Children from three years up want a dinosaur that walks by itself, and parents want one that still works after a week. The product is a battery walking triceratops toy with a translucent dome on its back and a small dinosaur riding on it. Switched on, it walks straight ahead on its four legs over dry indoor floors, flashes and roars.

A toy brand sells it online at about €15, so it should leave the factory for about €3.50. It travels in a thin carton by parcel post. A toy that arrives with a loose horn or a jammed leg comes back at the brand's expense. Children will hold the feet while it walks, push the legs by hand and drop it.

The maker is a general toy factory with a toolroom, presses for plastics, spray and pad printing, welding and assembly benches. Nearby suppliers do metal pressing, wire work, turning, die casting, rubber, textiles and electronics.

| Target | Value |
|---|---|
| Yearly volume | 100,000 |
| Length × width × height | at most 300 × 80 × 140 mm |
| Mass with cells | at most 200 g |
| Walking speed, smooth floor | at least 50 mm/s |
| Supply | 3 V from replaceable household cells, 1.1 W |
| Running time on one set | 1.5 h |
| Push at a foot, fore and aft, anywhere in the stride | 15 N without damage |
| Toy safety, EN 71-1 | 0.34 N·m twist on any part that can be gripped; five drops from 0.85 m; no small part comes loose |
| Electric toy safety, EN IEC 62115 | cells reached only with a tool; the cover's screw stays with the cover |

# The design

**What the floor and the child ask**

At an assumed 165 g the toy weighs 1.6 N. If the feet drag at a friction of 0.5 over some 72 mm in each turn of a crank, that takes 0.5 × 1.6 × 72 / 2π = 9 mN·m. With the lifting of the trunk and the linkage's friction I allow 20 mN·m.

The child is the harder case. I size the linkage for 20 N at a foot, a third above the brief. On a 51.5 mm leg that is 1.03 N·m, three times the standard's twist.

**One motor for four legs**

| Choice | Taken | Alternative | Why it loses |
|---|---|---|---|
| Drive | one motor, one crankshaft | a motor for each side | second motor and gear train; the sides drift out of step |
| Hind legs | links from the front cranks | second crankshaft, geared | 60 mm between axes needs about four idlers of 13.5 mm; two links do it |
| Reduction | worm and two spur stages | spur gears only | stages of about 2.5:1 need six for 143:1, with the motor across the body: its can is 25 mm long and the links leave 21 mm |
| Cells | two AAA | two AA | a 14.5 mm cell doesn't fit the 13.6 mm between door face and gearbox |
| Shell | left and right halves | top and bottom | the scaly flanks would lie along the draw and need slides |

The cost aim settles the first row. It also gives moulded bearings without bushes, and soldered leads without plugs.

**A gait from a 4 mm crank**

The cranks stand half a turn apart. Each pin carries a front leg on a slotted carrier, whose slot rides on a fixed peg 12 mm above the shaft. The leg therefore swings asin(4/12) = 19.5° each way, while the pin lifts and lowers it by 8 mm. Its foot travels about 40 mm.

A 59.4 mm link runs from the same pin to a rocker, 11.7 mm above the hip. Because it pulls above the pivot, the hind foot moves against the front foot of its side, which makes the gait diagonal. The hind foot travels about 32 mm.

With two strokes a turn at one turn a second, the speed is 2 × (40 + 32) / 2 = 72 mm/s before slip.

**From 8,600 rpm to one stride a second**

The 130-size motor lies lengthwise. Its worm drives 23 teeth, then 10:23 and 10:27 follow: 23 × 2.3 × 2.7 = 143:1. At 8,600 rpm the cranks turn at 60 rpm. The motor's 0.8 mN·m gives 0.8 × 143 × 0.36 = 41 mN·m, twice what walking needs. The 36% efficiency is an estimate.

Acetal always meshes with PA6. The two compound gears run on 2 mm steel pins, and the acetal crank hubs, 8.8 mm across, are the shaft's journals in the gearbox walls.

**When someone holds a foot**

A worm can't be driven backwards, so a forced leg would break teeth. The output gear is therefore a slip clutch. A spring presses its six dogs, with 25° ramps, into the left crank's hub. The spring is 4.7 mm compressed at 3.1 N/mm, so it gives about 15 N. At a friction of 0.15 to 0.25 the ramps let go at 15 × 3.8 × tan(33.5° to 39°) = 38 to 46 mN·m. Tooth and bore drag raise that to an estimated 50 to 70. In mid-stroke this is 2 to 4 N at a front foot.

At a dead centre the clutch feels nothing, and the linkage must bear the push:

- Link, whose lever about the hip is 11 mm at the ends of its travel: 20 × 47 / 11 = 85 N. A plain 7.4 × 2.1 mm ABS bar of this length buckles at 35 N, so it has ribs on both faces; estimated 120 N.
- Guide peg: 20 × 51.5 / 11.3 = 91 N, acting 6.9 mm from the gearbox wall. On its 5.9 mm bored foot that is 32 MPa, against about 40 for ABS. The notch at its sharp foot isn't in that sum; a radius must be drawn there.
- Hip post: 20 + 85 = 105 N. Its 4.2 mm foot can't bear that alone: the link's 85 N, 4.2 mm from the wall, already gives about 50 MPa. The post bends until the rocker's stub, 0.2 mm clear of the flank's collar, rests there and shares the load; to be tested. At the brief's 15 N the link still causes 50 × 15 / 20 = 38 MPa, and the foot's own push, further out, takes the post past 40. One 4 mm steel pin through both gearbox halves must replace the two posts; its seats have to be worked out, and it adds about 3 g.

**Fitting it between the flanks**

From the seam outward come the gearbox wall to 10 mm, crank disc 10.9 to 13, link to 15.3, carrier and rocker to 18.2, and the leg from 22.8. All pivots stand on the gearbox, so the whole drive can be run on the bench before it goes in. That helps to keep jammed legs out of the parcels.

**Nothing to pull off**

Horns, tongue and dome have flanges or lugs that the halves trap. The eyes go in from inside. The rider's two barbed blades snap through a socket in the dome and are cemented. Each leg sits on a key with three flats, under one screw.

**Pieces and processes**

At 100,000 a year moulding wins wherever plastic will do.

| Pieces | Material | Process | What it asks of the shape |
|---|---|---|---|
| Body halves, legs | ABS | injection moulding | 1.7 and 1.5 mm walls, draft on the scales, texture rising along the pull |
| Dome, rider halves | ABS, clear grade | injection moulding | 1.3 mm walls, open undersides or seams |
| Horns, tongue, eyes | PS | injection moulding | horns and eyes cored, the small tongue solid |
| Gearbox halves, links, battery box, door, knob | ABS | injection moulding | bosses along the draw |
| Worm, middle gear, cranks, rockers | acetal | injection moulding | gates sunk where a neighbour runs close |
| Worm wheel, output gear, carriers | PA6 | injection moulding | as above |
| Crankshaft | steel C10C | cold heading, knurling, zinc | one collar, one blow |
| Clutch spring | spring steel | coiling | closed ends |
| Sound board | FR4 | etched and populated | 40 × 22 mm, tongues at its ends |

Motor, speaker, slide switch, LEDs, contacts, gear pins and 20 screws are bought.

**Current and leads**

The slide switch is rated 0.5 A, less than the motor may draw at starting. It carries only sound, lights and the gate of a transistor that runs the motor. Resettable fuses guard supply and motor. Twelve 0.9 mm leads run through two clips on the gearbox, the horns' four also through a fork in the head, and none crosses a moving joint. In the battery box, shoulders keep a reversed cell's flat end off the plus contact.

**Assembly and service**

1. Build the drive: left crank, shaft, gears and motor in the left gearbox half, close it, press on the right crank in a jig, then add the board, the links with their rockers, and the carriers. Run it.
2. Lay speaker, drive, battery box, switch, tongue and horns in the left body half. Solder the leads from above, then set the dome.
3. Close with seven screws. Snap in the rider, key on the legs, fit cells and door.

For service the legs come off first, with one screw each; then the body opens with seven. The cemented rider stays on the dome.

**Check against the brief**

| Target | Verdict |
|---|---|
| 100,000 a year | not shown; mould cavities, cycle times and bench hours must be worked out |
| 300 × 80 × 140 mm | met: 272 × 69 × 124 mm; walking lifts it a few millimetres |
| 200 g | to be tested; estimated 165 g, 168 g with the steel hip pin |
| 50 mm/s | to be tested; 72 mm/s before slip |
| 3 V | met: two cells in series |
| 1.1 W | to be tested; about 0.35 A × 3 V = 1.05 W |
| 1.5 h | to be tested; needs 0.35 × 1.5 = 0.53 Ah from AAA cells |
| 15 N at a foot | not met yet; the link holds 20 N by calculation, the guide peg only with its notch left out, the hip posts fail at 15 N without the flank's help |
| Twist, drops, small parts | to be tested |
| Tool and captive screw | met: screwed door; the 4 mm clip on the screw's neck can't pass the door's 2.5 mm hole |
| €3.50 | not costed; one motor, moulded bearings and no plugs serve it, but a costing is due before release |
| Thin carton, parcel post | not shown; a carton that holds horns and legs must be drawn, then dropped packed |
| Straight walk, a week's play | to be tested; one crankshaft keeps the sides in step, the wear of gears and clutch is unknown |

Weak spots, of which only the worm's loss and the hand soldering are accepted:

- The clutch can't protect a leg at its dead centre, and the guide pegs and hip posts have little or no reserve there.
- The hind pivots are fixed, so the hind feet don't lift by themselves. They rely on the trunk's waddle and some slip. If they scuff too much on trial, the hips need lifting pivots like the shoulders'.
- The worm wastes most of the motor's power.
- Soldering twelve leads by hand costs time and needs care.
- PS horns are brittle, so the drops will judge them. A snapped one leaves a sharp stump and a small loose piece, so horns, tongue and eyes must be moulded in the dome's clear ABS, which costs more than PS.
- Only the switch stops the toy; a forgotten one runs its cells flat. The voice chip must cut the motor's gate after a set time, which it can't do yet.

Open points, which the model that follows doesn't show yet. All hold up its release:

- hip pivots, until a pushed foot passes at 15 N and the hind feet walk without much scuffing
- horn material, until drops and twist pass
- guide pegs' radius, automatic stop, carton, cost and output, until worked out

design.py (build123d, millimetres) builds the pieces and their assembly, and ends with product, the parts list, where each made piece names the folder of its shop programs. Its other words: bodies: what moves as one, the first standing still; joins: how the copies of a body hold; joints: a tree, each at 0 in the pose drawn; stops: copies that meet at the end of a range; loops: pins that close a linkage; couples: gears, screws, belts and cables; springs: their two ends; cables: drawn only; order: each copy with the way it comes from, and how far; show: about six seconds of the product at work; along: threaded on before the wire is fixed; yearly: how many are made in a year; spec: the ratings, loads, sizes and flows of such a product; turn: leaves its place by turning; drives: what moves each axis; balances: it walks, flies, swims or balances. Part 1 of 2:

FILE: design.py
"""Battery walking triceratops with a light dome and a rider.

Pieces that are drawn from the side have X forward, Y up (h) and Z out of the seam toward the right flank (depth).
"""

import math
from bisect import bisect
from functools import cache
from itertools import accumulate, pairwise

from build123d import *


DRAFT = 0.7
SHUT_OFF = 3  # draft on the textured hide
SKIRT, PAST = 1.2, -1.6  # rooms reach past the seam, and what stands in them a little further
PANELS = (-58, 0)  # the hide is lofted in three panels that meet behind the thighs

# Hide. Rows along the body: x, low, high, half width, widest at, fullness below and above
WALL = 1.7
TRUNK = [
    (-190.5, 69.3, 71.7, 0.6, 70.5, 2, 2),
    (-189, 68.2, 72.8, 1.9, 70.5, 2, 2),
    (-183, 66.2, 73.8, 3.5, 70, 2, 2),
    (-174, 63.5, 74.5, 5.2, 69, 2, 2),
    (-165, 60.8, 74, 6.8, 67.5, 2.1, 2.1),
    (-155, 57.4, 72.6, 8.2, 65.3, 2.2, 2.2),
    (-143, 54.2, 71.6, 9.4, 63, 2.2, 2.2),
    (-128, 51.5, 72.6, 11, 62, 2.2, 2.2),
    (-114, 48.3, 73.3, 13, 60.5, 2.2, 2.2),
    (-100, 45, 73.6, 15.4, 59, 2.2, 2.2),
    (-88, 40.5, 74.6, 18.2, 57, 2.3, 2.2),
    (-78, 36, 77.6, 21.2, 55, 2.5, 2.2),
    (-68, 32, 80.5, 23.8, 53.5, 3, 2.3),
    (-56, 29.8, 81.5, 25.8, 52, 3.8, 2.5),
    (-40, 29.4, 81.5, 26.6, 51, 4.2, 2.7),
    (-20, 29.2, 81, 26.6, 51, 4.2, 2.7),
    (-2, 28.4, 80, 25.8, 52, 3.6, 2.9),
    (8, 30, 79.5, 24.2, 54, 3, 2.9),
    (16, 33.8, 80, 21.8, 56.5, 2.6, 2.6),
    (21.5, 38.5, 81, 20, 59, 2.5, 2.5),
    (24.5, 43, 81.7, 19, 61, 2.4, 2.5),
    (27, 47.6, 82.2, 18.2, 62.5, 2.3, 2.5),
    (30, 49, 82.6, 17.6, 63.5, 2.3, 2.5),
    (34, 48.3, 83, 17.2, 64, 2.3, 2.6),
    (40, 47.4, 83.6, 17, 64.5, 2.3, 2.8),
    (46, 46.5, 84.5, 16.8, 65, 2.3, 2.9),
    (52, 45.8, 83.5, 15.8, 65, 2.3, 2.9),
    (57, 46, 81.3, 14.4, 64.5, 2.3, 2.8),
    (62, 45.3, 79, 12.7, 64, 2.3, 2.6),
    (66, 44.5, 78.2, 11.3, 63.5, 2.3, 2.4),
    (70, 43.8, 77.3, 9.8, 63, 2.3, 2.2),
    (73, 44.6, 75.8, 8.5, 62.5, 2.3, 2.1),
    (75.5, 46.5, 72.4, 7, 62, 2.2, 2),
    (78, 50.5, 68.5, 4.9, 61, 2.1, 2),
    (80.3, 53.5, 62.5, 2.4, 58.5, 2, 2),
    (81.5, 55, 58.5, 0.6, 57, 2, 2),
]
# Upright rows: h, back, front, half width, widest at, fullness behind and ahead
FRILL = [
    (57, 31, 44, 9, 37, 2, 2),
    (61, 26, 48, 14.5, 36, 1.8, 1.7),
    (66, 22.5, 49, 20, 32.5, 1.8, 1.6),
    (71, 19, 46, 24.5, 28.5, 1.9, 1.8),
    (77, 14.5, 41.5, 27, 24, 2, 2.4),
    (83, 11.5, 37.3, 27, 20.7, 2.1, 3.3),
    (89, 10.4, 33, 24.5, 19.5, 2.4, 4.2),
    (95, 10.6, 29.3, 19.5, 18.7, 2.4, 4.2),
    (99, 11.2, 26, 13, 18.3, 2.1, 3.2),
    (101.5, 11.4, 23.3, 6.5, 17.5, 2, 2.2),
    (104, 10.7, 20.7, 4, 15.3, 2, 2),
    (108, 10.1, 16, 2.3, 13, 2, 2),
    (109.8, 11, 13, 0.6, 12, 2, 2),
]
# Swellings: x, h, half length, half height, rise
FACE = [(49, 70, 11, 10, -1.8), (51.8, 75.3, 6.5, 5, 1.5), (55.5, 63, 8, 6.5, 2.4)]
FRILL_KNOBS = [(15.3, 87.6, 5.5, 4.6, 5.5), (22.6, 80, 5.4, 5.4, 4), (30, 71.5, 4.6, 4.6, 3.4), (35.5, 65, 4.4, 4.4, 2.2)]
FRILL_BEADS = [(x, h, 2, 2, 0.6) for x, h in [(22, 93.5), (22.3, 89.7), (23.8, 86), (26, 82.5), (28, 79), (30.2, 75.5), (33, 72.5), (35.5, 69.3)]]
BROW_BEADS = [(x, h, 2, 2, 0.9) for x, h in [(40.6, 74.6), (41.8, 77.6), (44.2, 80), (47.3, 81.2), (50.6, 81.3), (53.8, 80.4), (56.5, 78.5), (58.6, 76), (60, 73)]]
# Ridges: line, half width, rise. Brow, edge of the beak, the beak's grooves, the knob on the jowl, wrinkles under the eye
RIDGES = [
    ([(39.5, 73), (42, 78.5), (48, 81.3), (55, 79.3), (59, 74), (60.5, 69)], 3.4, 1.8),
    ([(73.5, 74.5), (71.8, 69.5), (69.3, 66.5), (67.8, 62), (61.5, 57.5), (66, 52.5), (73, 46.5)], 1.4, 0.6),
    ([(74.8, 71), (79.3, 63.5)], 1, -0.6),
    ([(72.8, 70.6), (76.6, 66), (78.2, 61)], 1, -0.5),
    ([(43.5, 62), (44.5, 61.8)], 3.5, 1.4),
    ([(44.4, 74.9), (46.3, 71.4), (49.9, 69.7), (53.5, 71.3)], 1.1, -0.3),
    ([(42.4, 72.1), (44.8, 68.1), (49.4, 66.5), (53.7, 68.1)], 1.1, -0.3),
]
FLANK_FOLDS = [([(x, 50), (x + 1, 43), (x + 5, 35)], 1.4, -0.35) for x in (-34.5, -31, -27.5)]
FRILL_CREASE = [([(12, 100.5), (16, 102.5), (20, 103.2)], 1.4, -0.7)]  # under its top spike
SMOOTH = [(-1.5, 51, 17.5, 15), (-58, 46, 20, 19), (50, 71, 9.5, 7.5), (55.5, 63, 6, 5), (78, 63, 9.5, 13), (69, 55, 7, 7), (32, 70, 8, 7)]  # no scales here
HEAD_FROM = 35  # finer scales from here on
SCALE, FINE_SCALE, SCALE_DEPTH = 3.7, 3, 0.45
# Spikes of the ridge: x, h of the tip, height
SPIKES = [
    (-178, 76, 1.6), (-171.5, 76.1, 1.7), (-164.7, 75.5, 1.7), (-158, 74.8, 1.9), (-151.5, 74.2, 2), (-145, 73.7, 2.1),
    (-138.3, 74, 2.2), (-131.6, 74.5, 2.2), (-125, 75, 2.3), (-118.4, 75.5, 2.4), (-111.6, 75.9, 2.6), (-104.6, 76.2, 2.7),
    (-97.3, 76.6, 2.9), (-89.6, 77.7, 3.3), (-81.5, 80.3, 3.8), (-74.5, 82.8, 4.1), (-67.4, 85, 4.4),
]
TAIL_KNOBS = [(x + 3, tip - height - 2.2, 2.6, 1.9, 0.9) for x, tip, height in SPIKES[2:-2]]  # a row on each side of the ridge
MOUTH = [(86, 55.3), (72, 59.4), (69.9, 59), (68.8, 57.3), (72.8, 49.4), (75, 47.9), (76.5, 43)]
SHOULDER_RECESS = [(-19.6, 24), (-19.9, 36), (-19.3, 47), (-16.4, 57.3), (-10, 64.6), (-1, 67.5), (9, 66), (17, 59), (22, 46), (24, 24)]
HIP_RECESS = [(-82, 24), (-80, 40), (-76.5, 53), (-70.5, 61), (-60, 64), (-51, 62), (-44.5, 55), (-40.7, 44), (-38.5, 34), (-37.5, 24)]
FLANK = 22.2  # depth of the recesses' floors
LIP, LIP_PLAY = 0.9, 0.1  # stepped lip of the seam

# Body screws: x, h, depth of the pilot hole in the left half
WELLS = [(-153.8, 65.5, 6.2), (-98.1, 65.7, 11.5), (-69.8, 71.7, 13.5), (0.6, 33.3, 15), (17.8, 93.2, 17), (37.6, 52.8, 9), (73.8, 64.7, 5.9)]
WELL, WELL_SEAT, SPIGOT = 4.7, 3.2, 1.5
SCREW, BOSS, PILOT, THROUGH = 2.3, 4.6, 1.85, 2.5
LEG_SCREW, LEG_PILOT, WASHER = 2.6, 2.1, 7
PLAY = 0.2  # on the diameter of running fits
GATE_SINK, GATE_POCKET = 0.5, 1.7  # keeps a gate's scar off the next piece

# Legs, as upright rows about their pivots
LEG_WALL, LEG_AT, LEG_WELL, LEG_SEAT = 1.5, 22.8, 7, 5.6
FRONT_LEG = [
    (-51.5, -4.5, 1.7, 0.6, -1, 2, 2),
    (-51, -7.5, 4.6, 4.5, -1, 2.2, 2.6),
    (-49.8, -11.7, 5.7, 8, -2, 2.3, 2.8),
    (-48.2, -15, 5.4, 9.7, -4, 2.3, 2.8),
    (-45, -15.7, 3.4, 10.2, -6, 2.4, 2.6),
    (-39.5, -14.6, 1.8, 9.8, -6.5, 2.6, 2.9),
    (-33, -13.6, 2.6, 9.8, -5.5, 2.6, 3.2),
    (-27.5, -13.9, 2.2, 9.8, -6, 2.6, 3.2),
    (-20, -14.4, 2.4, 10.1, -6, 2.6, 3.1),
    (-16.5, -14.5, 4.9, 10.4, -5.5, 2.6, 2.9),
    (-11.8, -14.4, 10.6, 11, -3.5, 2.5, 2.9),
    (-6, -13.4, 13.6, 11.3, -1.5, 2.5, 2.8),
    (0.5, -11.9, 14.2, 11.3, 0, 2.5, 2.4),
    (7, -9.2, 11.6, 9.4, 0.5, 2.4, 2.3),
    (11, -5.8, 6.8, 5.8, 0.3, 2.2, 2.2),
    (12.4, -3.2, 3.2, 2.7, 0, 2, 2),
    (12.8, -1.6, 1.4, 0.6, -0.1, 2, 2),
]
HIND_LEG = [
    (-47, -4.2, -1.8, 0.6, -3, 2, 2),
    (-46.3, -5.5, 1.6, 4.3, -2.2, 2.2, 2),
    (-45.2, -6.6, 6.8, 7.8, -0.5, 2.4, 2.1),
    (-43.6, -7.1, 11, 9.2, 1, 2.5, 2.3),
    (-41.5, -7.2, 12.8, 9.7, 2, 2.5, 2.4),
    (-39, -6.8, 11.8, 9.5, 2, 2.5, 2.3),
    (-34, -5.9, 8.6, 9, 1.2, 2.6, 2.2),
    (-31, -5.7, 8.7, 9, 1.5, 2.6, 2.2),
    (-22, -5.5, 12.2, 9.4, 3.2, 2.5, 2.2),
    (-15.5, -4.3, 13.5, 9.8, 4.5, 2.3, 2.3),
    (-12.5, -5.7, 13.8, 10.2, 4, 2.2, 2.4),
    (-9, -9.3, 14, 10.8, 3, 2.3, 2.4),
    (-2, -12.3, 14.8, 11.4, 1.5, 2.5, 2.4),
    (5, -12, 14.5, 11, 1, 2.5, 2.4),
    (10, -10.3, 12.4, 9.2, 1, 2.4, 2.3),
    (14, -7, 8, 5.8, 0.5, 2.2, 2.2),
    (15.7, -3.8, 4, 2.7, 0, 2, 2),
    (16.1, -1.8, 1.8, 0.6, 0, 2, 2),
]
FRONT_TOES, HIND_TOES = ([(x + 4.4 * k, h, 2.6, 3.2, 0.9) for k in range(4)] for x, h in ((-10.5, -47.5), (-3.2, -42.3)))
HIND_STRIDE = 21  # the right hind leg stands this far forward of its rows

# Walking linkage. All its pivots stand on the gearbox, so it goes into the body as one unit.
CRANK, HIP = (0, 50), (-60, 45.4)
THROW, PHASE = 4, 158  # the right crank pin stands aft and a little high
PEG, PEG_D, PEG_FOOT = (CRANK[0], CRANK[1] + 12), 4.6, 5.8
ROCKER_ARM, ROCKER_DISC, ROCKER_EYE, HIP_POST, HIP_POST_END = 11.7, 15.2, 8, 4, 17
KEEPER = (HIP[0] + 10.2, HIP[1] - 0.8)  # its screw's washer laps the rocker's rim
LINK_LENGTH, LINK_WIDTH, LINK_EYE = 59.4, 7.4, 9.4
LINK_RIB, LINK_RIBS = 1.6, ((24, 55, 2.6), (14.2, 52, 2))  # inner and outer: from, to, height; it buckles at 120 N
CRANK_PIN, ROCKER_PIN, STUB, KEY_FLAT = 5, 4.6, 8, 2.9
CRANK_DISC = 2 * THROW + CRANK_PIN + PLAY  # the left one turns beside the boss of the middle gear's pin
CARRIER = [(5, -8.3), (11, -3.6), (12.6, 6), (6.8, 12.6), (2.2, 19.8)]  # half of its plate, which laps the flank's window on both sides; its tip passes under the dome
WINDOW = STUB + 2 * THROW + 0.8
LINK, PLATE = 2.1, 2.7  # thickness of the link, and of carrier and rocker
CRANK_AT = 10.9  # depth of the crank disc's inner face; the others follow outward
LINK_AT = CRANK_AT + 2.1 + PLAY
LEVER_AT = LINK_AT + LINK + PLAY
COLLAR_AT = LEVER_AT + PLATE + PLAY
KEY_END, PIN_BORE = LEG_AT + 4.2, 4.4
SHAFT, SHAFT_END, SHAFT_POINT = 3.5, 12.4, 0.3

# Gear train, 23 x 23/10 x 27/10 = 143:1, greased
MODULE, SHIFT, THINNING = 0.5, 0.3, 0.06
GEAR_PLAY, MESH_IN, END_FLOAT = 0.12, 0.08, 0.15  # the centres stand closer by what the bores' play lets them part
WORM_WHEEL_TEETH, PINION_TEETH, MIDDLE_TEETH, OUTPUT_TEETH = 23, 10, 23, 27
WORM_PITCH_D, WORM_LENGTH, WORM_BORE, LEAD = 5, 8.5, 1.95, math.pi * MODULE
MOTOR = (-25, 59.5)  # middle of its front face
MIDDLE_H, WHEEL_H = CRANK[1] + 3, MOTOR[1] - (MODULE * WORM_WHEEL_TEETH + WORM_PITCH_D) / 2
LAST_STAGE, FIRST_STAGE = (MODULE * (PINION_TEETH + count) / 2 - MESH_IN for count in (OUTPUT_TEETH, MIDDLE_TEETH))
MIDDLE = (CRANK[0] - math.sqrt(LAST_STAGE**2 - (MIDDLE_H - CRANK[1]) ** 2), MIDDLE_H)
WHEEL = (MIDDLE[0] - math.sqrt(FIRST_STAGE**2 - (MIDDLE_H - WHEEL_H) ** 2), WHEEL_H)
WORM_AT = MOTOR[0] + 3
WHEEL_FACE, WHEEL_WIDTH, WHEEL_PINION = 1.5, 3, 3.5
MIDDLE_FACE, MIDDLE_WIDTH, MIDDLE_PINION = -2.1, 2.4, 4.15
OUTPUT_FACE, OUTPUT_WIDTH, OUTPUT_WEB = -5.6, 2.9, 1.3
GEAR_PIN, GEAR_PIN_LENGTH, GEAR_PIN_END = 2, 18, 10.8
GEAR_GATE = (3.9, 0)

# Slip clutch: the output gear climbs 25 degree ramps on the left crank's hub against 15 N of spring.
# With the drag of its teeth and bore it lets go at 0.05 to 0.07 N m (greased, friction 0.15 to 0.25); the motor stalls at 0.09
HUB, HUB_AT = 8.8, OUTPUT_WEB - OUTPUT_FACE
DOGS, DOG_FROM, DOG_HEIGHT, DOG_FLANK = 6, 3.2, 0.4, 65
SHAFT_COLLAR, SHAFT_COLLAR_AT = 5.4, HUB_AT - 1.2
CLUTCH_SPRING = {"wire": 0.7, "outer": 5.1, "active_coils": 9, "free_length": 16, "fitted_length": SHAFT_COLLAR_AT - OUTPUT_FACE}

# Gearbox. Corners: x, h, radius. Its tail carries the hip posts
CASE_BACK, CASE_FLOOR, CASE_ROOF, CASE_NOSE = -51.4, 41.6, 71, 8.9
CASE_TAIL = HIP[1] - CASE_FLOOR
CASE_SLOPE = (CASE_NOSE, 58), (-4, CASE_ROOF)
CASE = [
    (HIP[0] - CASE_TAIL, CASE_FLOOR, 3.6), (-6, CASE_FLOOR, 3), (-3, CRANK[1] - CASE_NOSE, 3), (CASE_NOSE, CRANK[1] - CASE_NOSE, CASE_NOSE),
    *[(*corner, 1.7) for corner in CASE_SLOPE], (CASE_BACK, CASE_ROOF, 1.7), (CASE_BACK, HIP[1] + CASE_TAIL, 0.6), (HIP[0] - CASE_TAIL, HIP[1] + CASE_TAIL, 3.6),
]
CASE_WALL, CASE_DEPTH, CASE_JOINT = 1.2, 10, 8
CASE_SCREWS = [(-8.5, 65), (-42, 46.7)]
CASE_PEGS, CASE_PEG = [(-22, 66.5), (-42, 66.5)], 3
BOARD_AT, BOARD_LENGTH, BOARD_WIDTH, BOARD_THICK, BOARD_TONGUE = (-27, 73), 40, 22, 1.2, 8

# Leads. Clips on the gearbox: x, h, outward direction, half width
WIRE, WIRE_PITCH = 0.9, 3.6
WIRE_PADS = {"supply": (17.6, 7.2), "switch": (17.6, 0), "nose": (17.6, -7.2), "speaker": (14, 0), "brow": (14, -7.2), "motor": (-17.6, 7.2)}
FRONT_CLIP, REAR_CLIP, CLIP_GAP = (4.2, 62.7, 45, 6.2), (CASE_BACK, 68.8, 180, 4), 1.1  # the leads run this far off the wall
HEAD_FORK = (42, 67)

# Battery bay for two IEC R03 (AAA) cells, 10.5 x 44.5
BAY_AT, BAY_LENGTH, BAY_WIDTH, BAY_HEIGHT, BAY_WALL = (-33.5, 28), 48.9, 21.4, 12.2, 1.2
RIM_BACK, RIM_FRONT, RIM_HALF, RIM_CORNERS = -34.8, 28.8, 13.3, (6, 2)
DECK, DOOR, DOOR_SCREW, DOOR_SEAT, DOOR_CUP = 5.2, 1.4, -29.7, 2.1, 3.3
HOOK, HOOK_WIDTH, DOOR_INSET = 1.5, 4.6, BAY_WALL + 0.15
DOOR_GATE = (RIM_BACK + DOOR_INSET, RIM_HALF / 3)
DOOR_RIBS = [(0, 3.1), (-10.15, 2.1), (10.15, 2.1)]  # between and beside the cells: y, height
SCREW_NECK, SCREW_NECK_LENGTH, CIRCLIP = 1.5, 3, 0.4  # a DIN 6799 clip on its neck keeps the screw in the door
BAY_RIBS, BAY_FLANGE = (-48, -16), 15
CELL_LENGTH, CELL_AXIS, CELL_SPACING = 44.3, 6.8, 10.7
STRIP, CONTACT_WIDTH, CONTACT_LOW, CONTACT_HIGH, CONTACT_SLOT = 0.3, 9, 3.1, 11.3, 1.1
CONTACT_FACE = BAY_LENGTH / 2 - 0.05 - STRIP
PIP, TAG, TAG_WIDTH = 1.35, 2.7, 2.4
# The plus contact lies 0.45 behind two shoulders: a cell's 3.8 pip passes between them, the 4.3 flat of its minus doesn't
SHOULDER_AT, PIP_GAP, SPRING_GAP = CONTACT_FACE - PIP - 0.45, 4.2, 7
CELL_SPRING = {"wire": 0.4, "base": 6, "tip": 3.4, "fitted_length": 2 * CONTACT_FACE - PIP - CELL_LENGTH}

# Dome, in rows along its base: x, right edge, left edge, height
DOME_AT, DOME_TILT, DOME_HALF, DOME_WALL, DOME_ENDS = (-27, 73.2), -3.3, 35.3, 1.3, 2.4
DOME = [(x, -half, half, high, 0, 2, 2) for x, half, high in [
    (-37, 16, 5.6), (-28, 18.1, 9.6), (-18, 19.7, 12.8), (-8, 20.4, 14.7), (2, 20.7, 15.2), (12, 21.1, 14.2), (22, 21.5, 12.1), (30, 21.5, 10), (37, 20.4, 8.2)]]
GRID, GRID_DEPTH, DOME_BEAD = 2.4, 0.35, 0.5
DOME_RIB, DOME_RIB_REACH = 1, 22
DOME_LUG, DOME_LUG_WIDTH = 2.7, 12

# Rider, about a point just under its sole
RIDER_AT, RIDER_WALL, SOLE = (-29.5, 81), 1.3, 1
RIDER = [
    (-41.3, 21.2, 22.3, 0.6, 21.7, 2, 2),
    (-40, 20.2, 23.3, 1.6, 21.8, 2, 2),
    (-36.5, 19.6, 23.8, 2.2, 21.7, 2, 2),
    (-31.5, 17.1, 22.7, 2.9, 20, 2, 2),
    (-25.5, 15, 22, 3.7, 18.5, 2, 2),
    (-20.5, 14.5, 23.3, 4.6, 19, 2, 2),
    (-15.5, 14, 26.7, 5.6, 20, 2.1, 2.1),
    (-9.5, 13, 30.5, 6.6, 21.5, 2.2, 2.2),
    (-2.5, 13, 32.8, 7.2, 23, 2.2, 2.3),
    (4.5, 14.5, 33.4, 7.2, 24.5, 2.2, 2.3),
    (9.5, 16.7, 33.8, 6.6, 26, 2.2, 2.2),
    (12.5, 18.5, 37.3, 6.1, 28.5, 2.2, 2.1),
    (15.5, 20.5, 41.6, 5.7, 32, 2.1, 2.2),
    (18.5, 23.8, 42.8, 5.5, 35, 2, 2.4),
    (21, 27.6, 43, 5.4, 36.5, 2.1, 2.6),
    (23.3, 29.7, 43, 5.2, 37, 2.2, 2.6),
    (26.5, 27.8, 42.4, 4.8, 36.5, 2.3, 2.5),
    (28.5, 26.8, 41, 4.6, 35.5, 2.4, 2.5),
    (31, 27.3, 40.7, 4.3, 35.5, 2.4, 2.5),
    (33, 30.5, 40.3, 3.9, 36, 2.4, 2.5),
    (34.8, 33, 39, 2.8, 36, 2.3, 2.3),
    (35.7, 34.5, 37, 0.6, 35.8, 2, 2),
]
RIDER_LEG = [
    (-2, -4, 4.5, 8.5, 0, 2.4, 2.4),
    (0.5, -6.2, 6.4, 9.8, 0, 2.4, 2.4),
    (3, -8.3, 8.3, 10.5, 0, 2.4, 2.4),
    (6, -8.9, 8.6, 10.3, -0.5, 2.4, 2.3),
    (8.5, -7.9, 8.1, 8.8, -1, 2.4, 2.2),
    (13, -7.2, 8.3, 8.3, -1, 2.4, 2.1),
    (16, -7.4, 8.6, 7.6, -1.5, 2.3, 2),
    (19, -6.5, 7, 5.5, -1, 2, 2),
    (21, -4, 4, 3, 0, 2, 2),
]
RIDER_MUSCLES = [(-5.5, 21, 8.5, 10, 3), (21, 37.5, 4.5, 4, 0.9), (30, 37.5, 4, 3, 0.6)]
RIDER_RIDGES = [  # arm, brow, jaw, the ridge round the thigh
    ([(11, 25), (13, 21.5), (17.5, 24), (19.5, 26)], 2.2, 1.4),
    ([(21.5, 39.2), (23.5, 39.2)], 1.6, 0.7),
    ([(18, 33), (23, 32), (27, 29)], 1.5, 0.5),
    ([(-11, 17), (-11.5, 22.5), (-8.5, 27.5), (-4.5, 28), (-0.5, 24.5), (1, 20)], 1.8, 0.7),
]
RIDER_MOUTH = [(38, 33.4), (26.5, 33.5), (30.6, 30.3), (31.2, 25), (38, 25)]
RIDER_PINS, RIDER_PIN = [(-16, 20), (3.5, 25), (20, 36)], 1.6
EYELET, EYELET_RADIUS, EYELET_CORD = (2.5, 35.9), 2.6, 1.15
RIDER_HAND = [(16, 23.4), (20, 24.3)]
RIDER_TOES, RIDER_TOES_HALF = [(3, 7), (11, 7), (11, 8), (3, 8.9)], 7.5
SADDLE = [(0, 7.6, 14.3), (2, 9.4, 15.8), (11, 10.4, 17)]  # its seat in the dome: height over the sole, half length, half width
# Two barbed blades under the sole snap through a socket in the dome and are cemented there
SOCKET, SOCKET_DEPTH, BLADE, BARB, BARB_LENGTH = (10.2, 14.2), 4.3, 1.1, 0.5, 1.2

# Horns: x, h and tilt of the root; rows: height, back, front, half width
BROW_HORN_AT, NOSE_HORN_AT = (50.3, 84, -15), (62.9, 78.8, -12)
HORN_ROOT, HORN_NECK, HORN_SEAT, HORN_PAD, HORN_END = (4.3, 3.8), (6.2, 5.6), -1.5, -3.4, -4.8
BROW_HORN = [(0, -4.2, 4.3, 3.7), (3, -2.9, 4.2, 3), (6, -2.1, 3.6, 2.2), (9, -2.1, 2.4, 1.9), (11.6, -2.3, 1.1, 1.5), (12.8, -1.9, 0.1, 0.9), (13.2, -1.5, -0.4, 0.5)]
NOSE_HORN = [(0, -4.2, 4.2, 3.7), (3, -2.8, 4.2, 3), (6, -0.9, 4.5, 2.1), (8.8, 0.2, 4.4, 1.8), (10.6, 1, 3.9, 1.4), (11.5, 1.6, 3.3, 0.85), (11.8, 2, 3, 0.5)]
LED, LED_FLANGE, LED_AT = 3, 3.8, -2  # a T-1 lamp
TONGUE_AT = (70.8, 53.35, -63)
TONGUE = [(-3.6, 0.2), (4.2, 0.2), (5.5, 1.8), (4.9, 3.9), (2.8, 4.3), (-3.6, 1.4)]
TONGUE_HALF, TONGUE_NECK, TONGUE_NECK_HALF = 3.5, 3.4, 2.2
EYE_AT, EYE, EYE_SEAT, EYE_PLUG = (51.8, 75.3, -22), (3, 2), 10.2, 4.5

# Slide switch in the throat: x, h and direction from the knob's tip inward
KNOB_AT, KNOB, KNOB_LENGTH = (30.1, 45.6, 142), 4.2, 8.4
SWITCH_AT, SWITCH, SWITCH_LENGTH, SWITCH_TRAVEL, SLIDER, SLIDER_LENGTH = 10, 4, 8.6, 2, 1.5, 5
SPEAKER_AT, SPEAKER, SPEAKER_SEAT = (25.5, 70.5), 21, 5.5
SOUND_HOLES = [(18.6, 66.2), (21.8, 66.6), (20.7, 63.7), (24.1, 64.3), (26.8, 62.5)]

UP = (Align.CENTER, Align.CENTER, Align.MIN)


def even(rows, step):
    """Rows at even steps, on curves that pass through the given ones and never overshoot them."""
    spans = [math.hypot(b[0] - a[0], max(abs(b[i] - a[i]) for i in (1, 2, 3))) for a, b in pairwise(rows)]
    rates = [[(v - u) / span for u, v in zip(a, b)] for (a, b), span in zip(pairwise(rows), spans)]
    slopes = [rates[0], *([2 * p * q / (p + q) if p * q > 0 else 0 for p, q in zip(a, b)] for a, b in pairwise(rates)), rates[-1]]
    run, count, out = [0, *accumulate(spans)], round(sum(spans) / step) | 1, []
    for i in range(count + 1):
        k = min(bisect(run, s := run[-1] * i / count), len(spans)) - 1
        t, span = (s - run[k]) / spans[k], spans[k]
        out.append([(1 + 2 * t) * (1 - t) ** 2 * a + t * t * (3 - 2 * t) * b + t * (1 - t) * span * ((1 - t) * p - t * q) for a, b, p, q in zip(rows[k], rows[k + 1], slopes[k], slopes[k + 1])])
    return out


def hollowed(rows, wall):
    """The rows of the room that a wall leaves; thin tips stay solid."""
    fine, out = even(rows, 0.2), []
    for row in fine[::3] + fine[-1:] * bool((len(fine) - 1) % 3):
        near = [(r, math.sqrt(wall**2 - (r[0] - row[0]) ** 2)) for r in fine if abs(r[0] - row[0]) < wall]
        low, high, width = max(r[1] + k for r, k in near), min(r[2] - k for r, k in near), min(r[3] - k for r, k in near)
        if width > 1.3 and high - low > 2.5:
            out.append((row[0], low, high, width, min(max(row[4], low + 1), high - 1), *row[5:]))
    return out


def ease(t):
    t = min(max(t, 0), 1)
    return t * t * (3 - 2 * t)


def arch(row, count, skirt):
    """Even points over a row's section, which leans in by the draft: across, depth, distance from the widest line."""
    _, low, high, width, mid, *powers = row
    fine = []
    for end, power, turns in zip((low, high), powers, (range(40), range(40, -1, -1))):
        lean = min(math.tan(math.radians(SHUT_OFF)) * width / abs(end - mid), 0.4)
        for k in turns:
            up, out = math.sin(k * math.pi / 80) ** (2 / power), abs(math.cos(k * math.pi / 80)) ** (2 / power)
            fine.append((mid + (end - mid) * out * (1 - up * lean), (width + skirt) * up - skirt))
    run = [0, *accumulate(math.dist(a, b) for a, b in pairwise(fine))]
    for j in range(count + 1):
        k = min(bisect(run, s := run[-1] * j / count), len(fine) - 1) - 1
        t = (s - run[k]) / (run[k + 1] - run[k])
        yield *(a + (b - a) * t for a, b in zip(fine[k], fine[k + 1])), s - run[40]


def sculpt(rows, step, count, relief=None, upright=False, skirt=0, panels=()):
    """A half body lofted through its rows, standing on the seam or a skirt past it. The relief rises along the pull, so it draws."""

    def section(row):
        points = []
        for across, depth, arc in arch(row, count, skirt):
            x, h = (across, row[0]) if upright else (row[0], across)
            points.append((x, h, depth + (relief(x, h, arc) * ease(depth / 3) if relief else 0)))
        return Wire([Edge.make_spline(points, parameters=list(range(count + 1)))])

    def between(a, b):
        return [section([u + (v - u) * share for u, v in zip(rows[a], rows[b])]) for share in (0.2, 0.5)]

    # an even number of sections, closer at the ends, keeps a panel free of ripples
    rows = even(rows, step)
    sections = [section(row) for row in rows]
    joints = [0, *(bisect([row[0] for row in rows], station) // 2 * 2 + 1 - k % 2 for k, station in enumerate(panels)), len(rows) - 1]
    skin = [Shell.make_loft([sections[a], *between(a, a + 1), *sections[a + 1 : b], *between(b, b - 1)[::-1], sections[b]]).face() for a, b in pairwise(joints)]
    lids = [Edge.make_line(end @ 1, end @ 0) for end in (sections[0], sections[-1])]
    rim = [edge for face in skin for edge in face.edges() if abs((edge @ 0.5).Z + skirt) < 1e-4]
    ends = [Face(Wire([end.edge(), lid])) for end, lid in zip((sections[0], sections[-1]), lids)]
    return Solid(Shell([*skin, *ends, Face(Wire(rim + lids))]))


def scales(u, v, size):
    """Pebble scales with grooves between them, on an uneven honeycomb."""
    u, v = u / size, v / size
    cells = [(round(u) + i, round(v / 0.87) + j) for i in (-2, -1, 0, 1) for j in (-1, 0, 1)]
    near = sorted(math.hypot(i + j % 2 / 2 + math.sin(7 * i * i + 13 * j) / 5 - u, 0.87 * j + math.sin(11 * j * j + 17 * i) / 5 - v) for i, j in cells)
    return SCALE_DEPTH * (ease(0.15 + (near[1] - near[0]) * 1.5) - 0.6)


def swell(x, h, swellings):
    return sum(rise * ease(1 - math.hypot((x - a) / length, (h - b) / height)) for a, b, length, height, rise in swellings)


def ridge(x, h, ridges):
    def away(a, b):
        dx, dh = b[0] - a[0], b[1] - a[1]
        t = min(max(((x - a[0]) * dx + (h - a[1]) * dh) / (dx * dx + dh * dh), 0), 1)
        return math.hypot(x - a[0] - t * dx, h - a[1] - t * dh)

    return sum(rise * ease(1 - min(away(a, b) for a, b in pairwise(line)) / width) for line, width, rise in ridges)


def hide(x, h, arc):
    scaly = min(ease((math.hypot((x - a) / length, (h - b) / height) - 1) * 6) for a, b, length, height in SMOOTH)
    if x < HEAD_FROM:
        return scaly * scales(x, arc, SCALE) + swell(x, h, TAIL_KNOBS) + ridge(x, h, FLANK_FOLDS)
    return 0.85 * scaly * scales(x, arc, FINE_SCALE) + swell(x, h, FACE + BROW_BEADS) + ridge(x, h, RIDGES)


def frill(x, h, arc):
    return 0.6 * scales(arc, h, FINE_SCALE) + swell(x, h, FRILL_KNOBS + FRILL_BEADS) + ridge(x, h, FRILL_CREASE)


def side_view(rows, upright=False):
    """The face that these rows cover on the seam."""
    low, high = ([(r[i], r[0]) if upright else (r[0], r[i]) for r in even(rows, 1.2)] for i in (1, 2))
    return Face(Wire([Edge.make_spline(low), Edge.make_line(low[-1], high[-1]), Edge.make_spline(high[::-1]), Edge.make_line(high[0], low[0])]))


def recess(points, depth, grow):
    """A thigh's recess with flaring walls, from its floor outward."""
    sections = []
    for z, by in ((depth, grow), (depth + 8, grow + 1.6)):
        ways = [Vector(a[1] - b[1], b[0] - a[0]).normalized() for a, b in zip(points[:1] + points[:-1], points[1:] + points[-1:])]
        line = [Vector(*p, z) + way * by for p, way in zip(points, ways)]
        sections.append(Wire([Edge.make_spline(line), Edge.make_line(line[-1], line[0])]))
    return Solid.make_loft(sections)


def posts(spots, d, start, end, mode=Mode.ADD, draft=DRAFT):
    """Round bosses or holes along Z, d across at start and wider toward end."""
    radii = d / 2, d / 2 + abs(end - start) * math.tan(math.radians(draft))
    with Locations(*[(x, h, min(start, end)) for x, h, *_ in spots]):
        if draft:
            Cone(*radii[:: 1 if end > start else -1], abs(end - start), align=UP, mode=mode)
        else:
            Cylinder(d / 2, abs(end - start), align=UP, mode=mode)


def lead_in(spots, d, at, way, size=0.3):
    """Chamfers the mouths of holes that run from Z = at in this way."""
    posts(spots, d, at + way * size, at, Mode.SUBTRACT, 45)


def frame(x, h, turn=0, depth=0):
    return Plane(Location((x, h, depth), (0, 0, turn)))


def across(x, h, turn, up):
    """The plane square to a tilted frame's Y axis."""
    tilted = frame(x, h, turn)
    return Plane(tilted.origin + tilted.y_dir * up, x_dir=tilted.x_dir, z_dir=tilted.y_dir)


def toward(a, b):
    return math.degrees(math.atan2(b[1] - a[1], b[0] - a[0]))


def polar(centre, radius, angle):
    return centre[0] + radius * math.cos(math.radians(angle)), centre[1] + radius * math.sin(math.radians(angle))


def linkage(phase):
    """For a crank angle: the crank pin, the carrier's direction, the rocker's direction and the rocker pin."""
    pin = polar(CRANK, THROW, phase)
    span = math.dist(pin, HIP)
    rocker = toward(HIP, pin) + math.degrees(math.acos((ROCKER_ARM**2 + span**2 - LINK_LENGTH**2) / (2 * ROCKER_ARM * span)))
    return pin, toward(pin, PEG), rocker, polar(HIP, ROCKER_ARM, rocker)


RIGHT_PIN, RIGHT_CARRIER, RIGHT_ROCKER, RIGHT_EYE = linkage(PHASE)
LEFT_PIN, LEFT_CARRIER, LEFT_ROCKER, LEFT_EYE = linkage(PHASE + 180)
ORIGIN = [(0, 0)]


# Body halves


def mouth(grow):
    with BuildSketch() as gape:
        Polygon(*MOUTH[::-1], align=None)
        fillet([v for v in gape.vertices() if v.X < 73], 1.2)
        if grow:
            offset(amount=grow, kind=Kind.INTERSECTION)
    return gape.sketch


def seam_band(outer, inner):
    """The band of the seam's face between two distances from the hide."""
    with BuildSketch() as band:
        for inset, mode in ((outer, Mode.ADD), (inner, Mode.SUBTRACT)):
            with BuildSketch(mode=mode):
                add(side_view(hollowed(TRUNK, inset)))
                add(side_view(hollowed(FRILL, inset), upright=True))
                add(mouth(inset), mode=Mode.SUBTRACT)
    return band.sketch


def spike(x, tip, height):
    foot, length, width = tip - height - 1.5, 3.6 + height / 6, 1.8 + height / 3
    lean = height / 6
    rings = [[(x + lean - length, foot, 0), (x + lean + length, foot, 0), (x + lean, foot, width)], [(x - 0.7, tip, 0), (x + 0.7, tip, 0), (x, tip, 0.6)]]
    return ConvexPolyhedron(rings[0] + rings[1], mode=Mode.PRIVATE)


@cache
def body_hide():
    """The outside of a half: trunk, frill and spikes, with the mouth and the thighs' recesses."""
    with BuildPart() as half:
        add(sculpt(TRUNK, 0.8, 96, hide, panels=PANELS))
        add(sculpt(FRILL, 0.8, 76, frill, upright=True))
        add([spike(*size) for size in SPIKES])
        add([recess(points, FLANK, 0) for points in (SHOULDER_RECESS, HIP_RECESS)], mode=Mode.SUBTRACT)
        extrude(mouth(0).moved(Pos(Z=PAST)), amount=15, taper=-2, mode=Mode.SUBTRACT)
    return half.part


@cache
def body_room():
    """The room in a half, less the collars, posts, ribs and pads that both halves have."""
    with BuildPart() as room:
        add(sculpt(hollowed(TRUNK, WALL), 1.6, 36, lambda x, h, arc: swell(x, h, FACE), skirt=SKIRT))
        add(sculpt(hollowed(FRILL, WALL), 1.1, 44, lambda x, h, arc: swell(x, h, FRILL_KNOBS) / 2, upright=True, skirt=SKIRT + 0.2))
        add([recess(points, FLANK - WALL, WALL) for points in (SHOULDER_RECESS, HIP_RECESS)], mode=Mode.SUBTRACT)
        extrude(mouth(WALL).moved(Pos(Z=PAST)), amount=15, taper=-2, mode=Mode.SUBTRACT)
        # collars of shoulder and hip, the first notched for the guide peg's screw; gearbox posts
        with BuildSketch(Plane.XY.offset(COLLAR_AT)):
            with Locations(CRANK):
                Circle(WINDOW / 2 + 1.4)
            with Locations(PEG):
                Rectangle(WASHER + 1, 2 * WASHER, mode=Mode.SUBTRACT)
        extrude(amount=FLANK - COLLAR_AT, taper=-DRAFT, mode=Mode.SUBTRACT)
        posts([HIP], STUB + 3.6, COLLAR_AT, FLANK, Mode.SUBTRACT)
        posts(CASE_PEGS, CASE_PEG + 2.4, CASE_DEPTH + 0.1, 30, Mode.SUBTRACT)
        posts(CASE_PEGS, CASE_PEG + 0.2, CASE_DEPTH, 22, draft=-DRAFT)
        posts(CASE_PEGS, CASE_PEG, CASE_DEPTH + 0.6, CASE_DEPTH, draft=45)
        # notched ribs for the battery box's flanges
        with BuildSketch(Plane.XY.offset(RIM_HALF + 0.3)):
            with Locations(*[(x, BAY_AT[1] + 5) for x in BAY_RIBS]):
                Rectangle(1.1, 11)
        extrude(amount=9, taper=-DRAFT, mode=Mode.SUBTRACT)
        with Locations(*[(x, BAY_AT[1] + DECK + BAY_WALL / 2, RIM_HALF) for x in BAY_RIBS]):
            Box(2, BAY_WALL + 0.2, BAY_FLANGE - RIM_HALF + 0.3, align=UP)
        # notched bulkheads for the dome's lugs
        with BuildSketch(frame(*DOME_AT, DOME_TILT, PAST)):
            with GridLocations(2 * DOME_HALF + 0.6, 1, 2, 1):
                with Locations((0, 3)):
                    Rectangle(2, 12)
        extrude(amount=26, taper=-DRAFT, mode=Mode.SUBTRACT)
        # pads behind the horns and the eye
        for place in (BROW_HORN_AT, NOSE_HORN_AT):
            with BuildSketch(frame(*place, PAST)):
                with Locations((0, HORN_PAD + 3)):
                    Rectangle(14, 6)
            extrude(amount=12, taper=-DRAFT, mode=Mode.SUBTRACT)
        with BuildSketch(frame(*EYE_AT, EYE_SEAT)):
            Ellipse(EYE[0] + 1.3, EYE[1] + 1.3)
        extrude(amount=6, taper=-DRAFT, mode=Mode.SUBTRACT)
        # cradle of the switch, notched for its slider and its pins
        with BuildSketch(frame(*KNOB_AT, PAST)):
            with Locations((SWITCH_AT + SWITCH / 2, 0)):
                Rectangle(SWITCH + 2.4, SWITCH + 2.4)
        extrude(amount=22, taper=-DRAFT, mode=Mode.SUBTRACT)
        for length, width, depth, taper in ((SWITCH + 0.25, SWITCH + 0.25, SWITCH_LENGTH / 2 + 0.1, DRAFT), (SWITCH - 0.6, SWITCH - 0.6, 17, DRAFT), (SWITCH + 4, SLIDER + 0.4, 2.6, 0)):
            with BuildSketch(frame(*KNOB_AT, -SKIRT)):
                with Locations((SWITCH_AT + SWITCH / 2, 0)):
                    Rectangle(length, width)
            extrude(amount=depth + SKIRT, taper=taper)
    return room.part


@cache
def body_windows():
    """The openings that both halves have."""
    with BuildPart() as windows:
        # dome, and the notches for its lugs
        with BuildSketch(frame(*DOME_AT, DOME_TILT, -1.5)):
            with Locations((0, 6.1)):
                Rectangle(2 * DOME_HALF + 0.47, 14.3)
        extrude(amount=25, taper=DOME_ENDS)
        with BuildSketch(frame(*DOME_AT, DOME_TILT, -1.2)):
            with Locations((0, DOME_WALL / 2)):
                Rectangle(2 * (DOME_HALF + DOME_LUG) + 0.6, DOME_WALL + 0.4)
        extrude(amount=DOME_LUG_WIDTH / 2 + 1.35, taper=DRAFT)
        # battery box
        extrude(Plane(origin=(*BAY_AT, 0), x_dir=(1, 0, 0), z_dir=(0, 1, 0)).offset(-2) * bay_window(), amount=DECK + 3.5)
        # shoulder and hip
        posts([CRANK], WINDOW, COLLAR_AT - 1, FLANK + 1, draft=-DRAFT)
        posts([HIP], STUB + 2 * PLAY, FLANK + 1, COLLAR_AT - 1)  # loose: the gearbox's post locates the rocker
        posts([HIP], STUB + PLAY, COLLAR_AT + 0.7, COLLAR_AT - 0.1, draft=45)
        # horns, tongue, eye and knob
        for place in (BROW_HORN_AT, NOSE_HORN_AT):
            with BuildSketch(across(*place, HORN_SEAT - 0.1)):
                Ellipse(HORN_ROOT[0] + 0.1, HORN_ROOT[1] + 0.1)
            extrude(amount=3.5)
            with BuildSketch(across(*place, HORN_SEAT)):
                RectangleRounded(HORN_NECK[0] + 0.2, HORN_NECK[1] + 0.2, 1.1)
            extrude(amount=HORN_PAD - 1 - HORN_SEAT)
        with BuildSketch(frame(*TONGUE_AT, -1.2)):
            with Locations((0, -WALL / 2)):
                Rectangle(TONGUE_NECK + 0.35, WALL + 1.6)
        extrude(amount=TONGUE_NECK_HALF + 1.3, taper=2)
        for depth, grow in ((EYE_SEAT - 1, 0.12), (EYE_SEAT + 7, 0)):
            with BuildSketch(frame(*EYE_AT, depth)):
                Ellipse(EYE[0] + grow, EYE[1] + grow)
        loft()
        with BuildSketch(frame(*KNOB_AT, -1.2)):
            with Locations((KNOB_LENGTH / 2 - 1, 0)):
                Rectangle(KNOB_LENGTH, KNOB + 0.7)
        extrude(amount=(KNOB + SWITCH_TRAVEL) / 2 + 1.4, taper=2)
    return windows.part


def bay_window():
    """The belly's opening, whose ends close in by the draft."""
    back, front = RIM_BACK - 0.55, RIM_FRONT + 0.55
    with BuildSketch() as window:
        Polygon((back, 0), (RIM_BACK, -RIM_HALF), (RIM_FRONT, -RIM_HALF), (front, 0), (front, 1.5), (back, 1.5), align=None)
        for end, radius in zip((RIM_BACK, RIM_FRONT), RIM_CORNERS):
            fillet(window.vertices().sort_by_distance((end, -RIM_HALF))[0], radius)
        offset(amount=0.12, kind=Kind.INTERSECTION)
    return window.sketch


@cache
def body_forms(left):
    """The outside, the room and the openings of one half, drawn toward the right."""
    with BuildPart() as outside:
        add(body_hide())
        if left:
            extrude(seam_band(WALL / 2 + LIP_PLAY, WALL + 0.6), amount=-LIP, dir=(0, 0, 1))
            posts(WELLS, BOSS, 0, -SPIGOT, draft=-2)
        else:
            posts(WELLS, WELL, WELL_SEAT, 32, Mode.SUBTRACT)
    with BuildPart() as room:
        add(body_room())
        if left:
            posts(WELLS, BOSS, 0, 32, Mode.SUBTRACT)
            posts(WELLS, BOSS, 0, -SPIGOT, Mode.SUBTRACT, draft=-2)
            for well in WELLS:
                posts([well], PILOT + 0.1, -SPIGOT - 0.5, well[2], draft=-0.55)
            # the speaker's ring, with a ledge for its rim
            with BuildPart(mode=Mode.SUBTRACT):
                posts([SPEAKER_AT], SPEAKER + 2.4, SPEAKER_SEAT - 2.5, 32)
                posts([SPEAKER_AT], SPEAKER + 0.15, SPEAKER_SEAT, 0, Mode.SUBTRACT, 1)
                posts([SPEAKER_AT], SPEAKER - 1, SPEAKER_SEAT, 32, Mode.SUBTRACT, -DRAFT)
            # a fork that keeps the horns' leads off the seam
            with BuildSketch(frame(*HEAD_FORK, depth=0.2)):
                Rectangle(1, 4)
            extrude(amount=20, taper=-0.5, mode=Mode.SUBTRACT)
            with BuildSketch(frame(*HEAD_FORK)):
                Rectangle(3, WIRE + 0.25)
            extrude(amount=5, taper=DRAFT)
        else:
            posts(WELLS, WELL + 2.4, PAST, 32, Mode.SUBTRACT)
            with BuildSketch(frame(*WELLS[-1][:2], -15, PAST)):  # ties the beak's well to the palate
                Rectangle(WELL + 2.2, WELL + 0.5, align=(Align.CENTER, Align.MAX))
            extrude(amount=12, taper=-DRAFT, mode=Mode.SUBTRACT)
            posts(WELLS, BOSS + PLAY, SPIGOT, PAST, draft=2)
            posts(WELLS, THROUGH, 0, WELL_SEAT + 0.5, draft=0)
    with BuildPart() as openings:
        add(body_windows())
        if left:
            posts(SOUND_HOLES, 2.3, 13, 26, draft=-2.4)
        else:
            extrude(seam_band(WALL / 2, WALL + 0.75).moved(Pos(Z=-0.5)), amount=LIP + 0.65, dir=(0, 0, 1))
    return outside.part, room.part, openings.part


def body_half(left):
    outside, room, openings = body_forms(left)
    with BuildPart() as half:
        add(outside)
        add(room, mode=Mode.SUBTRACT)
        add(openings, mode=Mode.SUBTRACT)
        if left:
            mirror(about=Plane.XY, mode=Mode.REPLACE)
    return half.part


def make_right_body():
    return body_half(left=False)


def make_left_body():
    return body_half(left=True)


# Legs


def key(grow=0):
    """Three flats that key a leg to its carrier or rocker, one way only; the round side faces -Y."""
    with BuildSketch() as section:
        Circle(STUB / 2 + grow)
        with Locations((0, KEY_FLAT + grow)):
            Rectangle(2 * (KEY_FLAT + grow), STUB, align=(Align.CENTER, Align.MAX), mode=Mode.INTERSECT)
    return section.sketch


@cache
def leg_forms(hind):
    """The outside and the room of a leg, drawn toward the right."""
    rows, toes, key_angle = (HIND_LEG, HIND_TOES, RIGHT_ROCKER - HIND_STRIDE) if hind else (FRONT_LEG, FRONT_TOES, RIGHT_CARRIER)
    with BuildPart() as outside:
        add(sculpt(rows, 0.7, 56, lambda x, h, arc: 0.6 * scales(arc, h, FINE_SCALE) + swell(x, h, toes), upright=True))
        posts(ORIGIN, LEG_WELL, LEG_SEAT, 14, Mode.SUBTRACT, 1.5)
    with BuildPart() as room:
        add(sculpt(hollowed(rows, LEG_WALL), 1.2, 24, upright=True, skirt=SKIRT))
        posts(ORIGIN, STUB + 3.2, PAST, 14, Mode.SUBTRACT)
        extrude(frame(0, 0, key_angle - 90, -1) * key(0.05), amount=KEY_END - LEG_AT + 1)
        posts(ORIGIN, LEG_SCREW + 0.2, 0, LEG_SEAT + 0.5, draft=0)
    return outside.part, room.part


def leg(hind, left):
    outside, room = leg_forms(hind)
    with BuildPart() as shell:
        add(outside)
        add(room, mode=Mode.SUBTRACT)
        if left:
            mirror(about=Plane.XY, mode=Mode.REPLACE)
    return shell.part


def make_right_front_leg():
    return leg(hind=False, left=False)


def make_left_front_leg():
    return leg(hind=False, left=True)


def make_right_hind_leg():
    return leg(hind=True, left=False)


def make_left_hind_leg():
    return leg(hind=True, left=True)


# Dome and rider


def grid(x, y, arc):
    """The dome's fine grid of prisms, inside a plain border."""
    return GRID_DEPTH * ease(DOME_HALF - 2 - abs(x)) * (abs(math.sin(math.pi * x / GRID) * math.sin(math.pi * arc / GRID)) - 0.5)


def socket_block(seat):
    """The socket's walls, and the ribs that spread the rider's load over the dome."""
    length, width = (size + 2 * DOME_WALL for size in SOCKET)
    with BuildPart() as block:
        with BuildSketch(Plane.XY.offset(-SOCKET_DEPTH)):
            Rectangle(length, width)
            with GridLocations(1, width - DOME_RIB - 0.4, 1, 2):
                Rectangle(2 * DOME_RIB_REACH, DOME_RIB)
            Rectangle(DOME_RIB, 2 * DOME_RIB_REACH)
        extrude(amount=12, taper=-0.5)
        with BuildSketch(Plane.XZ):
            with Locations(*[Location((way * length / 2, -SOCKET_DEPTH), way * 23) for way in (-1, 1)]):
                Rectangle(2 * DOME_RIB_REACH, 8, align=(Align.CENTER, Align.MAX))
        extrude(amount=width, both=True, mode=Mode.SUBTRACT)
    return block.part.moved(seat.location)


@cache
def dome_forms():
    """The outside and the room of the dome; Z is up."""
    seat = Plane((Rot(Y=DOME_TILT) * Pos(RIDER_AT[0] - DOME_AT[0], 0, RIDER_AT[1] + SOLE - DOME_AT[1])).position)
    forms = []
    for wall, form in ((0, sculpt(DOME, 0.6, 96, grid)), (DOME_WALL, sculpt(hollowed(DOME, DOME_WALL), 3, 24, skirt=SKIRT))):
        with BuildPart() as dome:
            add(form)
            if not wall:  # the bead along its foot
                extrude(side_view([(x, low - DOME_BEAD, high + DOME_BEAD, *rest) for x, low, high, *rest in DOME]), amount=DOME_WALL - 0.2, dir=(0, 0, 1))
            with BuildSketch(Plane.XY.offset(-wall / 2)):
                end, corner = DOME_HALF - wall, DOME_HALF - wall - 24 * math.tan(math.radians(DOME_ENDS))
                Polygon((end, 0), (corner, 24), (-corner, 24), (-end, 0), (-corner, -24), (corner, -24), align=None)
            extrude(amount=18, taper=1, mode=Mode.INTERSECT)
            for up, length, width in SADDLE:
                with BuildSketch(seat.offset(up - wall)):
                    Ellipse(length + 0.9 * wall, width + 0.9 * wall)
            loft(ruled=True, mode=Mode.SUBTRACT)
            if wall:
                add(socket_block(seat), mode=Mode.SUBTRACT)
            else:
                with BuildSketch(seat.offset(-SOCKET_DEPTH - 0.3)):
                    Rectangle(*SOCKET)
                extrude(amount=SOCKET_DEPTH + 0.5, taper=-0.5, mode=Mode.SUBTRACT)
                Box(2 * (DOME_HALF + DOME_LUG), DOME_LUG_WIDTH, DOME_WALL, align=UP)
        forms.append(dome.part)
    return forms


def make_dome():
    outside, room = dome_forms()
    with BuildPart() as dome:
        add(outside)
        add(room, mode=Mode.SUBTRACT)
    return dome.part


def eyelet():
    with BuildPart() as ring:
        with BuildSketch(Plane.YZ):
            with Locations((-EYELET_RADIUS, 0)):
                Circle(EYELET_CORD)
                Rectangle(3 * EYELET_CORD, 2 * EYELET_CORD, align=(Align.CENTER, Align.MAX), mode=Mode.SUBTRACT)
        revolve(axis=Axis.Z)
    return ring.part

@cache
def rider_forms(left):
    """The outside and the room of one half of the rider, drawn toward the right."""
    forms = []
    for wall in (0, RIDER_WALL):
        with BuildPart() as half:
            if wall:
                add(sculpt(hollowed(RIDER, wall), 1, 24, lambda x, h, arc: swell(x, h, RIDER_MUSCLES[:1]), skirt=SKIRT))
                add(sculpt(hollowed(RIDER_LEG, wall), 1, 20, upright=True, skirt=SKIRT + 0.2))
            else:
                add(sculpt(RIDER, 0.7, 44, lambda x, h, arc: swell(x, h, RIDER_MUSCLES) + ridge(x, h, RIDER_RIDGES)))
                add(sculpt(RIDER_LEG, 1, 24, upright=True))
            with BuildSketch(Plane.XY.offset(PAST)):
                Polygon(*RIDER_MOUTH, align=None)
                with Locations(Location((0, SOLE), DOME_TILT)):
                    Rectangle(24, 6, align=(Align.CENTER, Align.MAX))
                if wall:
                    offset(amount=wall, kind=Kind.INTERSECTION)
            extrude(amount=14, taper=-DRAFT, mode=Mode.SUBTRACT)
            if wall:
                posts(RIDER_PINS, RIDER_PIN + 2, PAST, 12, Mode.SUBTRACT)
                if not left:
                    posts(RIDER_PINS, RIDER_PIN + 0.25, -1, 2.8, draft=0)
            else:
                with Locations(EYELET):
                    add(eyelet())
                with BuildSketch(frame(*RIDER_HAND[0], toward(*RIDER_HAND))):
                    SlotCenterPoint((0, 0), (math.dist(*RIDER_HAND), 0), 1.7)
                extrude(amount=3, taper=SHUT_OFF)
                with BuildSketch():
                    Polygon(*RIDER_TOES, align=None)
                extrude(amount=RIDER_TOES_HALF, taper=DRAFT)
                face, catch = SOCKET[0] / 2 - 0.05, -SOCKET_DEPTH - 0.05
                with BuildSketch(frame(0, SOLE, DOME_TILT)):
                    Polygon((face - BLADE, 0.8), (face - BLADE, catch - BARB_LENGTH), (face - 0.2, catch - BARB_LENGTH), (face + BARB, catch - 0.3),
                            (face + BARB, catch), (face, catch), (face, 0.8), align=None)
                    mirror(about=Plane.YZ)
                extrude(amount=SOCKET[1] / 2 - 0.1, taper=0.5)
                if left:
                    posts(RIDER_PINS, RIDER_PIN, 0, -2, draft=-1.5)
        forms.append(half.part)
    return forms


def rider_half(left):
    outside, room = rider_forms(left)
    with BuildPart() as half:
        add(outside)
        add(room, mode=Mode.SUBTRACT)
        if left:
            mirror(about=Plane.XY, mode=Mode.REPLACE)
    return half.part


def make_right_rider():
    return rider_half(left=False)


def make_left_rider():
    return rider_half(left=True)


# Inserts of the head


def lamp_socket():
    """The hollow in a horn's root, for a 3 mm LED."""
    with BuildPart() as socket:
        posts(ORIGIN, LED_FLANGE + 0.1, LED_AT + 1, HORN_END, draft=1)
        posts(ORIGIN, LED + 0.08, LED_AT + 1, LED_AT + 4, draft=0)
        posts(ORIGIN, LED + 0.08, LED_AT + 4, LED_AT + 6.5, draft=-20)
    return socket.part


def horn(rows):
    """Z runs up the horn."""
    with BuildPart() as piece:
        for up, back, front, half in [(HORN_SEAT, -HORN_ROOT[0] + 0.1, HORN_ROOT[0] - 0.1, HORN_ROOT[1] - 0.1), *rows]:
            with BuildSketch(Plane.XY.offset(up)):
                with Locations(((back + front) / 2, 0)):
                    Ellipse((front - back) / 2, half)
        loft()
        with BuildSketch(Plane.XY.offset(HORN_SEAT)):
            RectangleRounded(*HORN_NECK, 1.1)
        extrude(amount=HORN_PAD - 0.2 - HORN_SEAT)
        with BuildSketch(Plane.XY.offset(HORN_PAD - 0.2)):  # flange behind the pad
            Ellipse(*HORN_ROOT)
        extrude(amount=HORN_END - HORN_PAD + 0.2)
        add(lamp_socket(), mode=Mode.SUBTRACT)
    return piece.part


def make_brow_horn():
    return horn(BROW_HORN)


def make_nose_horn():
    return horn(NOSE_HORN)


def make_tongue():
    with BuildPart() as tongue:
        for depth, inset in ((0, 0), (TONGUE_HALF - 1, 0.15), (TONGUE_HALF, 0.45)):
            with BuildSketch(Plane.XY.offset(depth)) as blade:
                Polygon(*TONGUE, align=None)
                if inset:
                    offset(amount=-inset)
                fillet(blade.vertices().sort_by(Axis.X)[2:], 1.2 - inset)
        loft(ruled=True)
        with BuildSketch():  # neck through the lip
            with Locations((0, -WALL / 2)):
                Rectangle(TONGUE_NECK, WALL + 1.6)
        extrude(amount=TONGUE_NECK_HALF, taper=2)
        with BuildSketch():
            with Locations((0, -WALL - 0.9)):
                Rectangle(TONGUE_NECK + 2.4, 1.3)
        extrude(amount=TONGUE_HALF, taper=1)
        mirror(about=Plane.XY)
    return tongue.part


def make_eye():
    with BuildPart() as eye:
        for stretch in (((0, 1), (EYE_PLUG, 0.97)), ((EYE_PLUG, 0.97), (EYE_PLUG + 0.8, 0.8), (EYE_PLUG + 1.4, 0.5), (EYE_PLUG + 1.65, 0.2))):
            for up, share in stretch:
                with BuildSketch(Plane.XY.offset(up)):
                    Ellipse(EYE[0] * share, EYE[1] * share)
            loft()
        with BuildSketch():  # flange and core
            Ellipse(EYE[0] + 0.8, EYE[1] + 0.8)
        extrude(amount=-1)
        with BuildSketch(Plane.XY.offset(-1)):
            SlotOverall(2 * EYE[0] - 2.4, 2 * EYE[1] - 2.4)
        extrude(amount=EYE_PLUG + 1, taper=1, mode=Mode.SUBTRACT)
    return eye.part


def make_knob():
    """Z runs from the flange out to the tip."""
    with BuildPart() as knob:
        with BuildSketch():
            RectangleRounded(KNOB + 1.8, KNOB + 2 * SWITCH_TRAVEL + 1, 0.8)
        extrude(amount=1)
        with BuildSketch():
            RectangleRounded(KNOB, KNOB, 0.5)
        extrude(amount=KNOB_LENGTH, taper=DRAFT)
        Box(SLIDER - 0.04, SLIDER - 0.04, SLIDER_LENGTH - SWITCH_AT + KNOB_LENGTH, align=UP, mode=Mode.SUBTRACT)  # grips the slider
    return knob.part


# Gearbox


def case_outline(inset=0):
    with BuildSketch() as outline:
        Polygon(*[corner[:2] for corner in CASE], align=None)
        for x, h, radius in CASE:
            fillet(outline.vertices().sort_by_distance((x, h))[0], radius)
        if inset:
            offset(amount=-inset)
    return outline.sketch
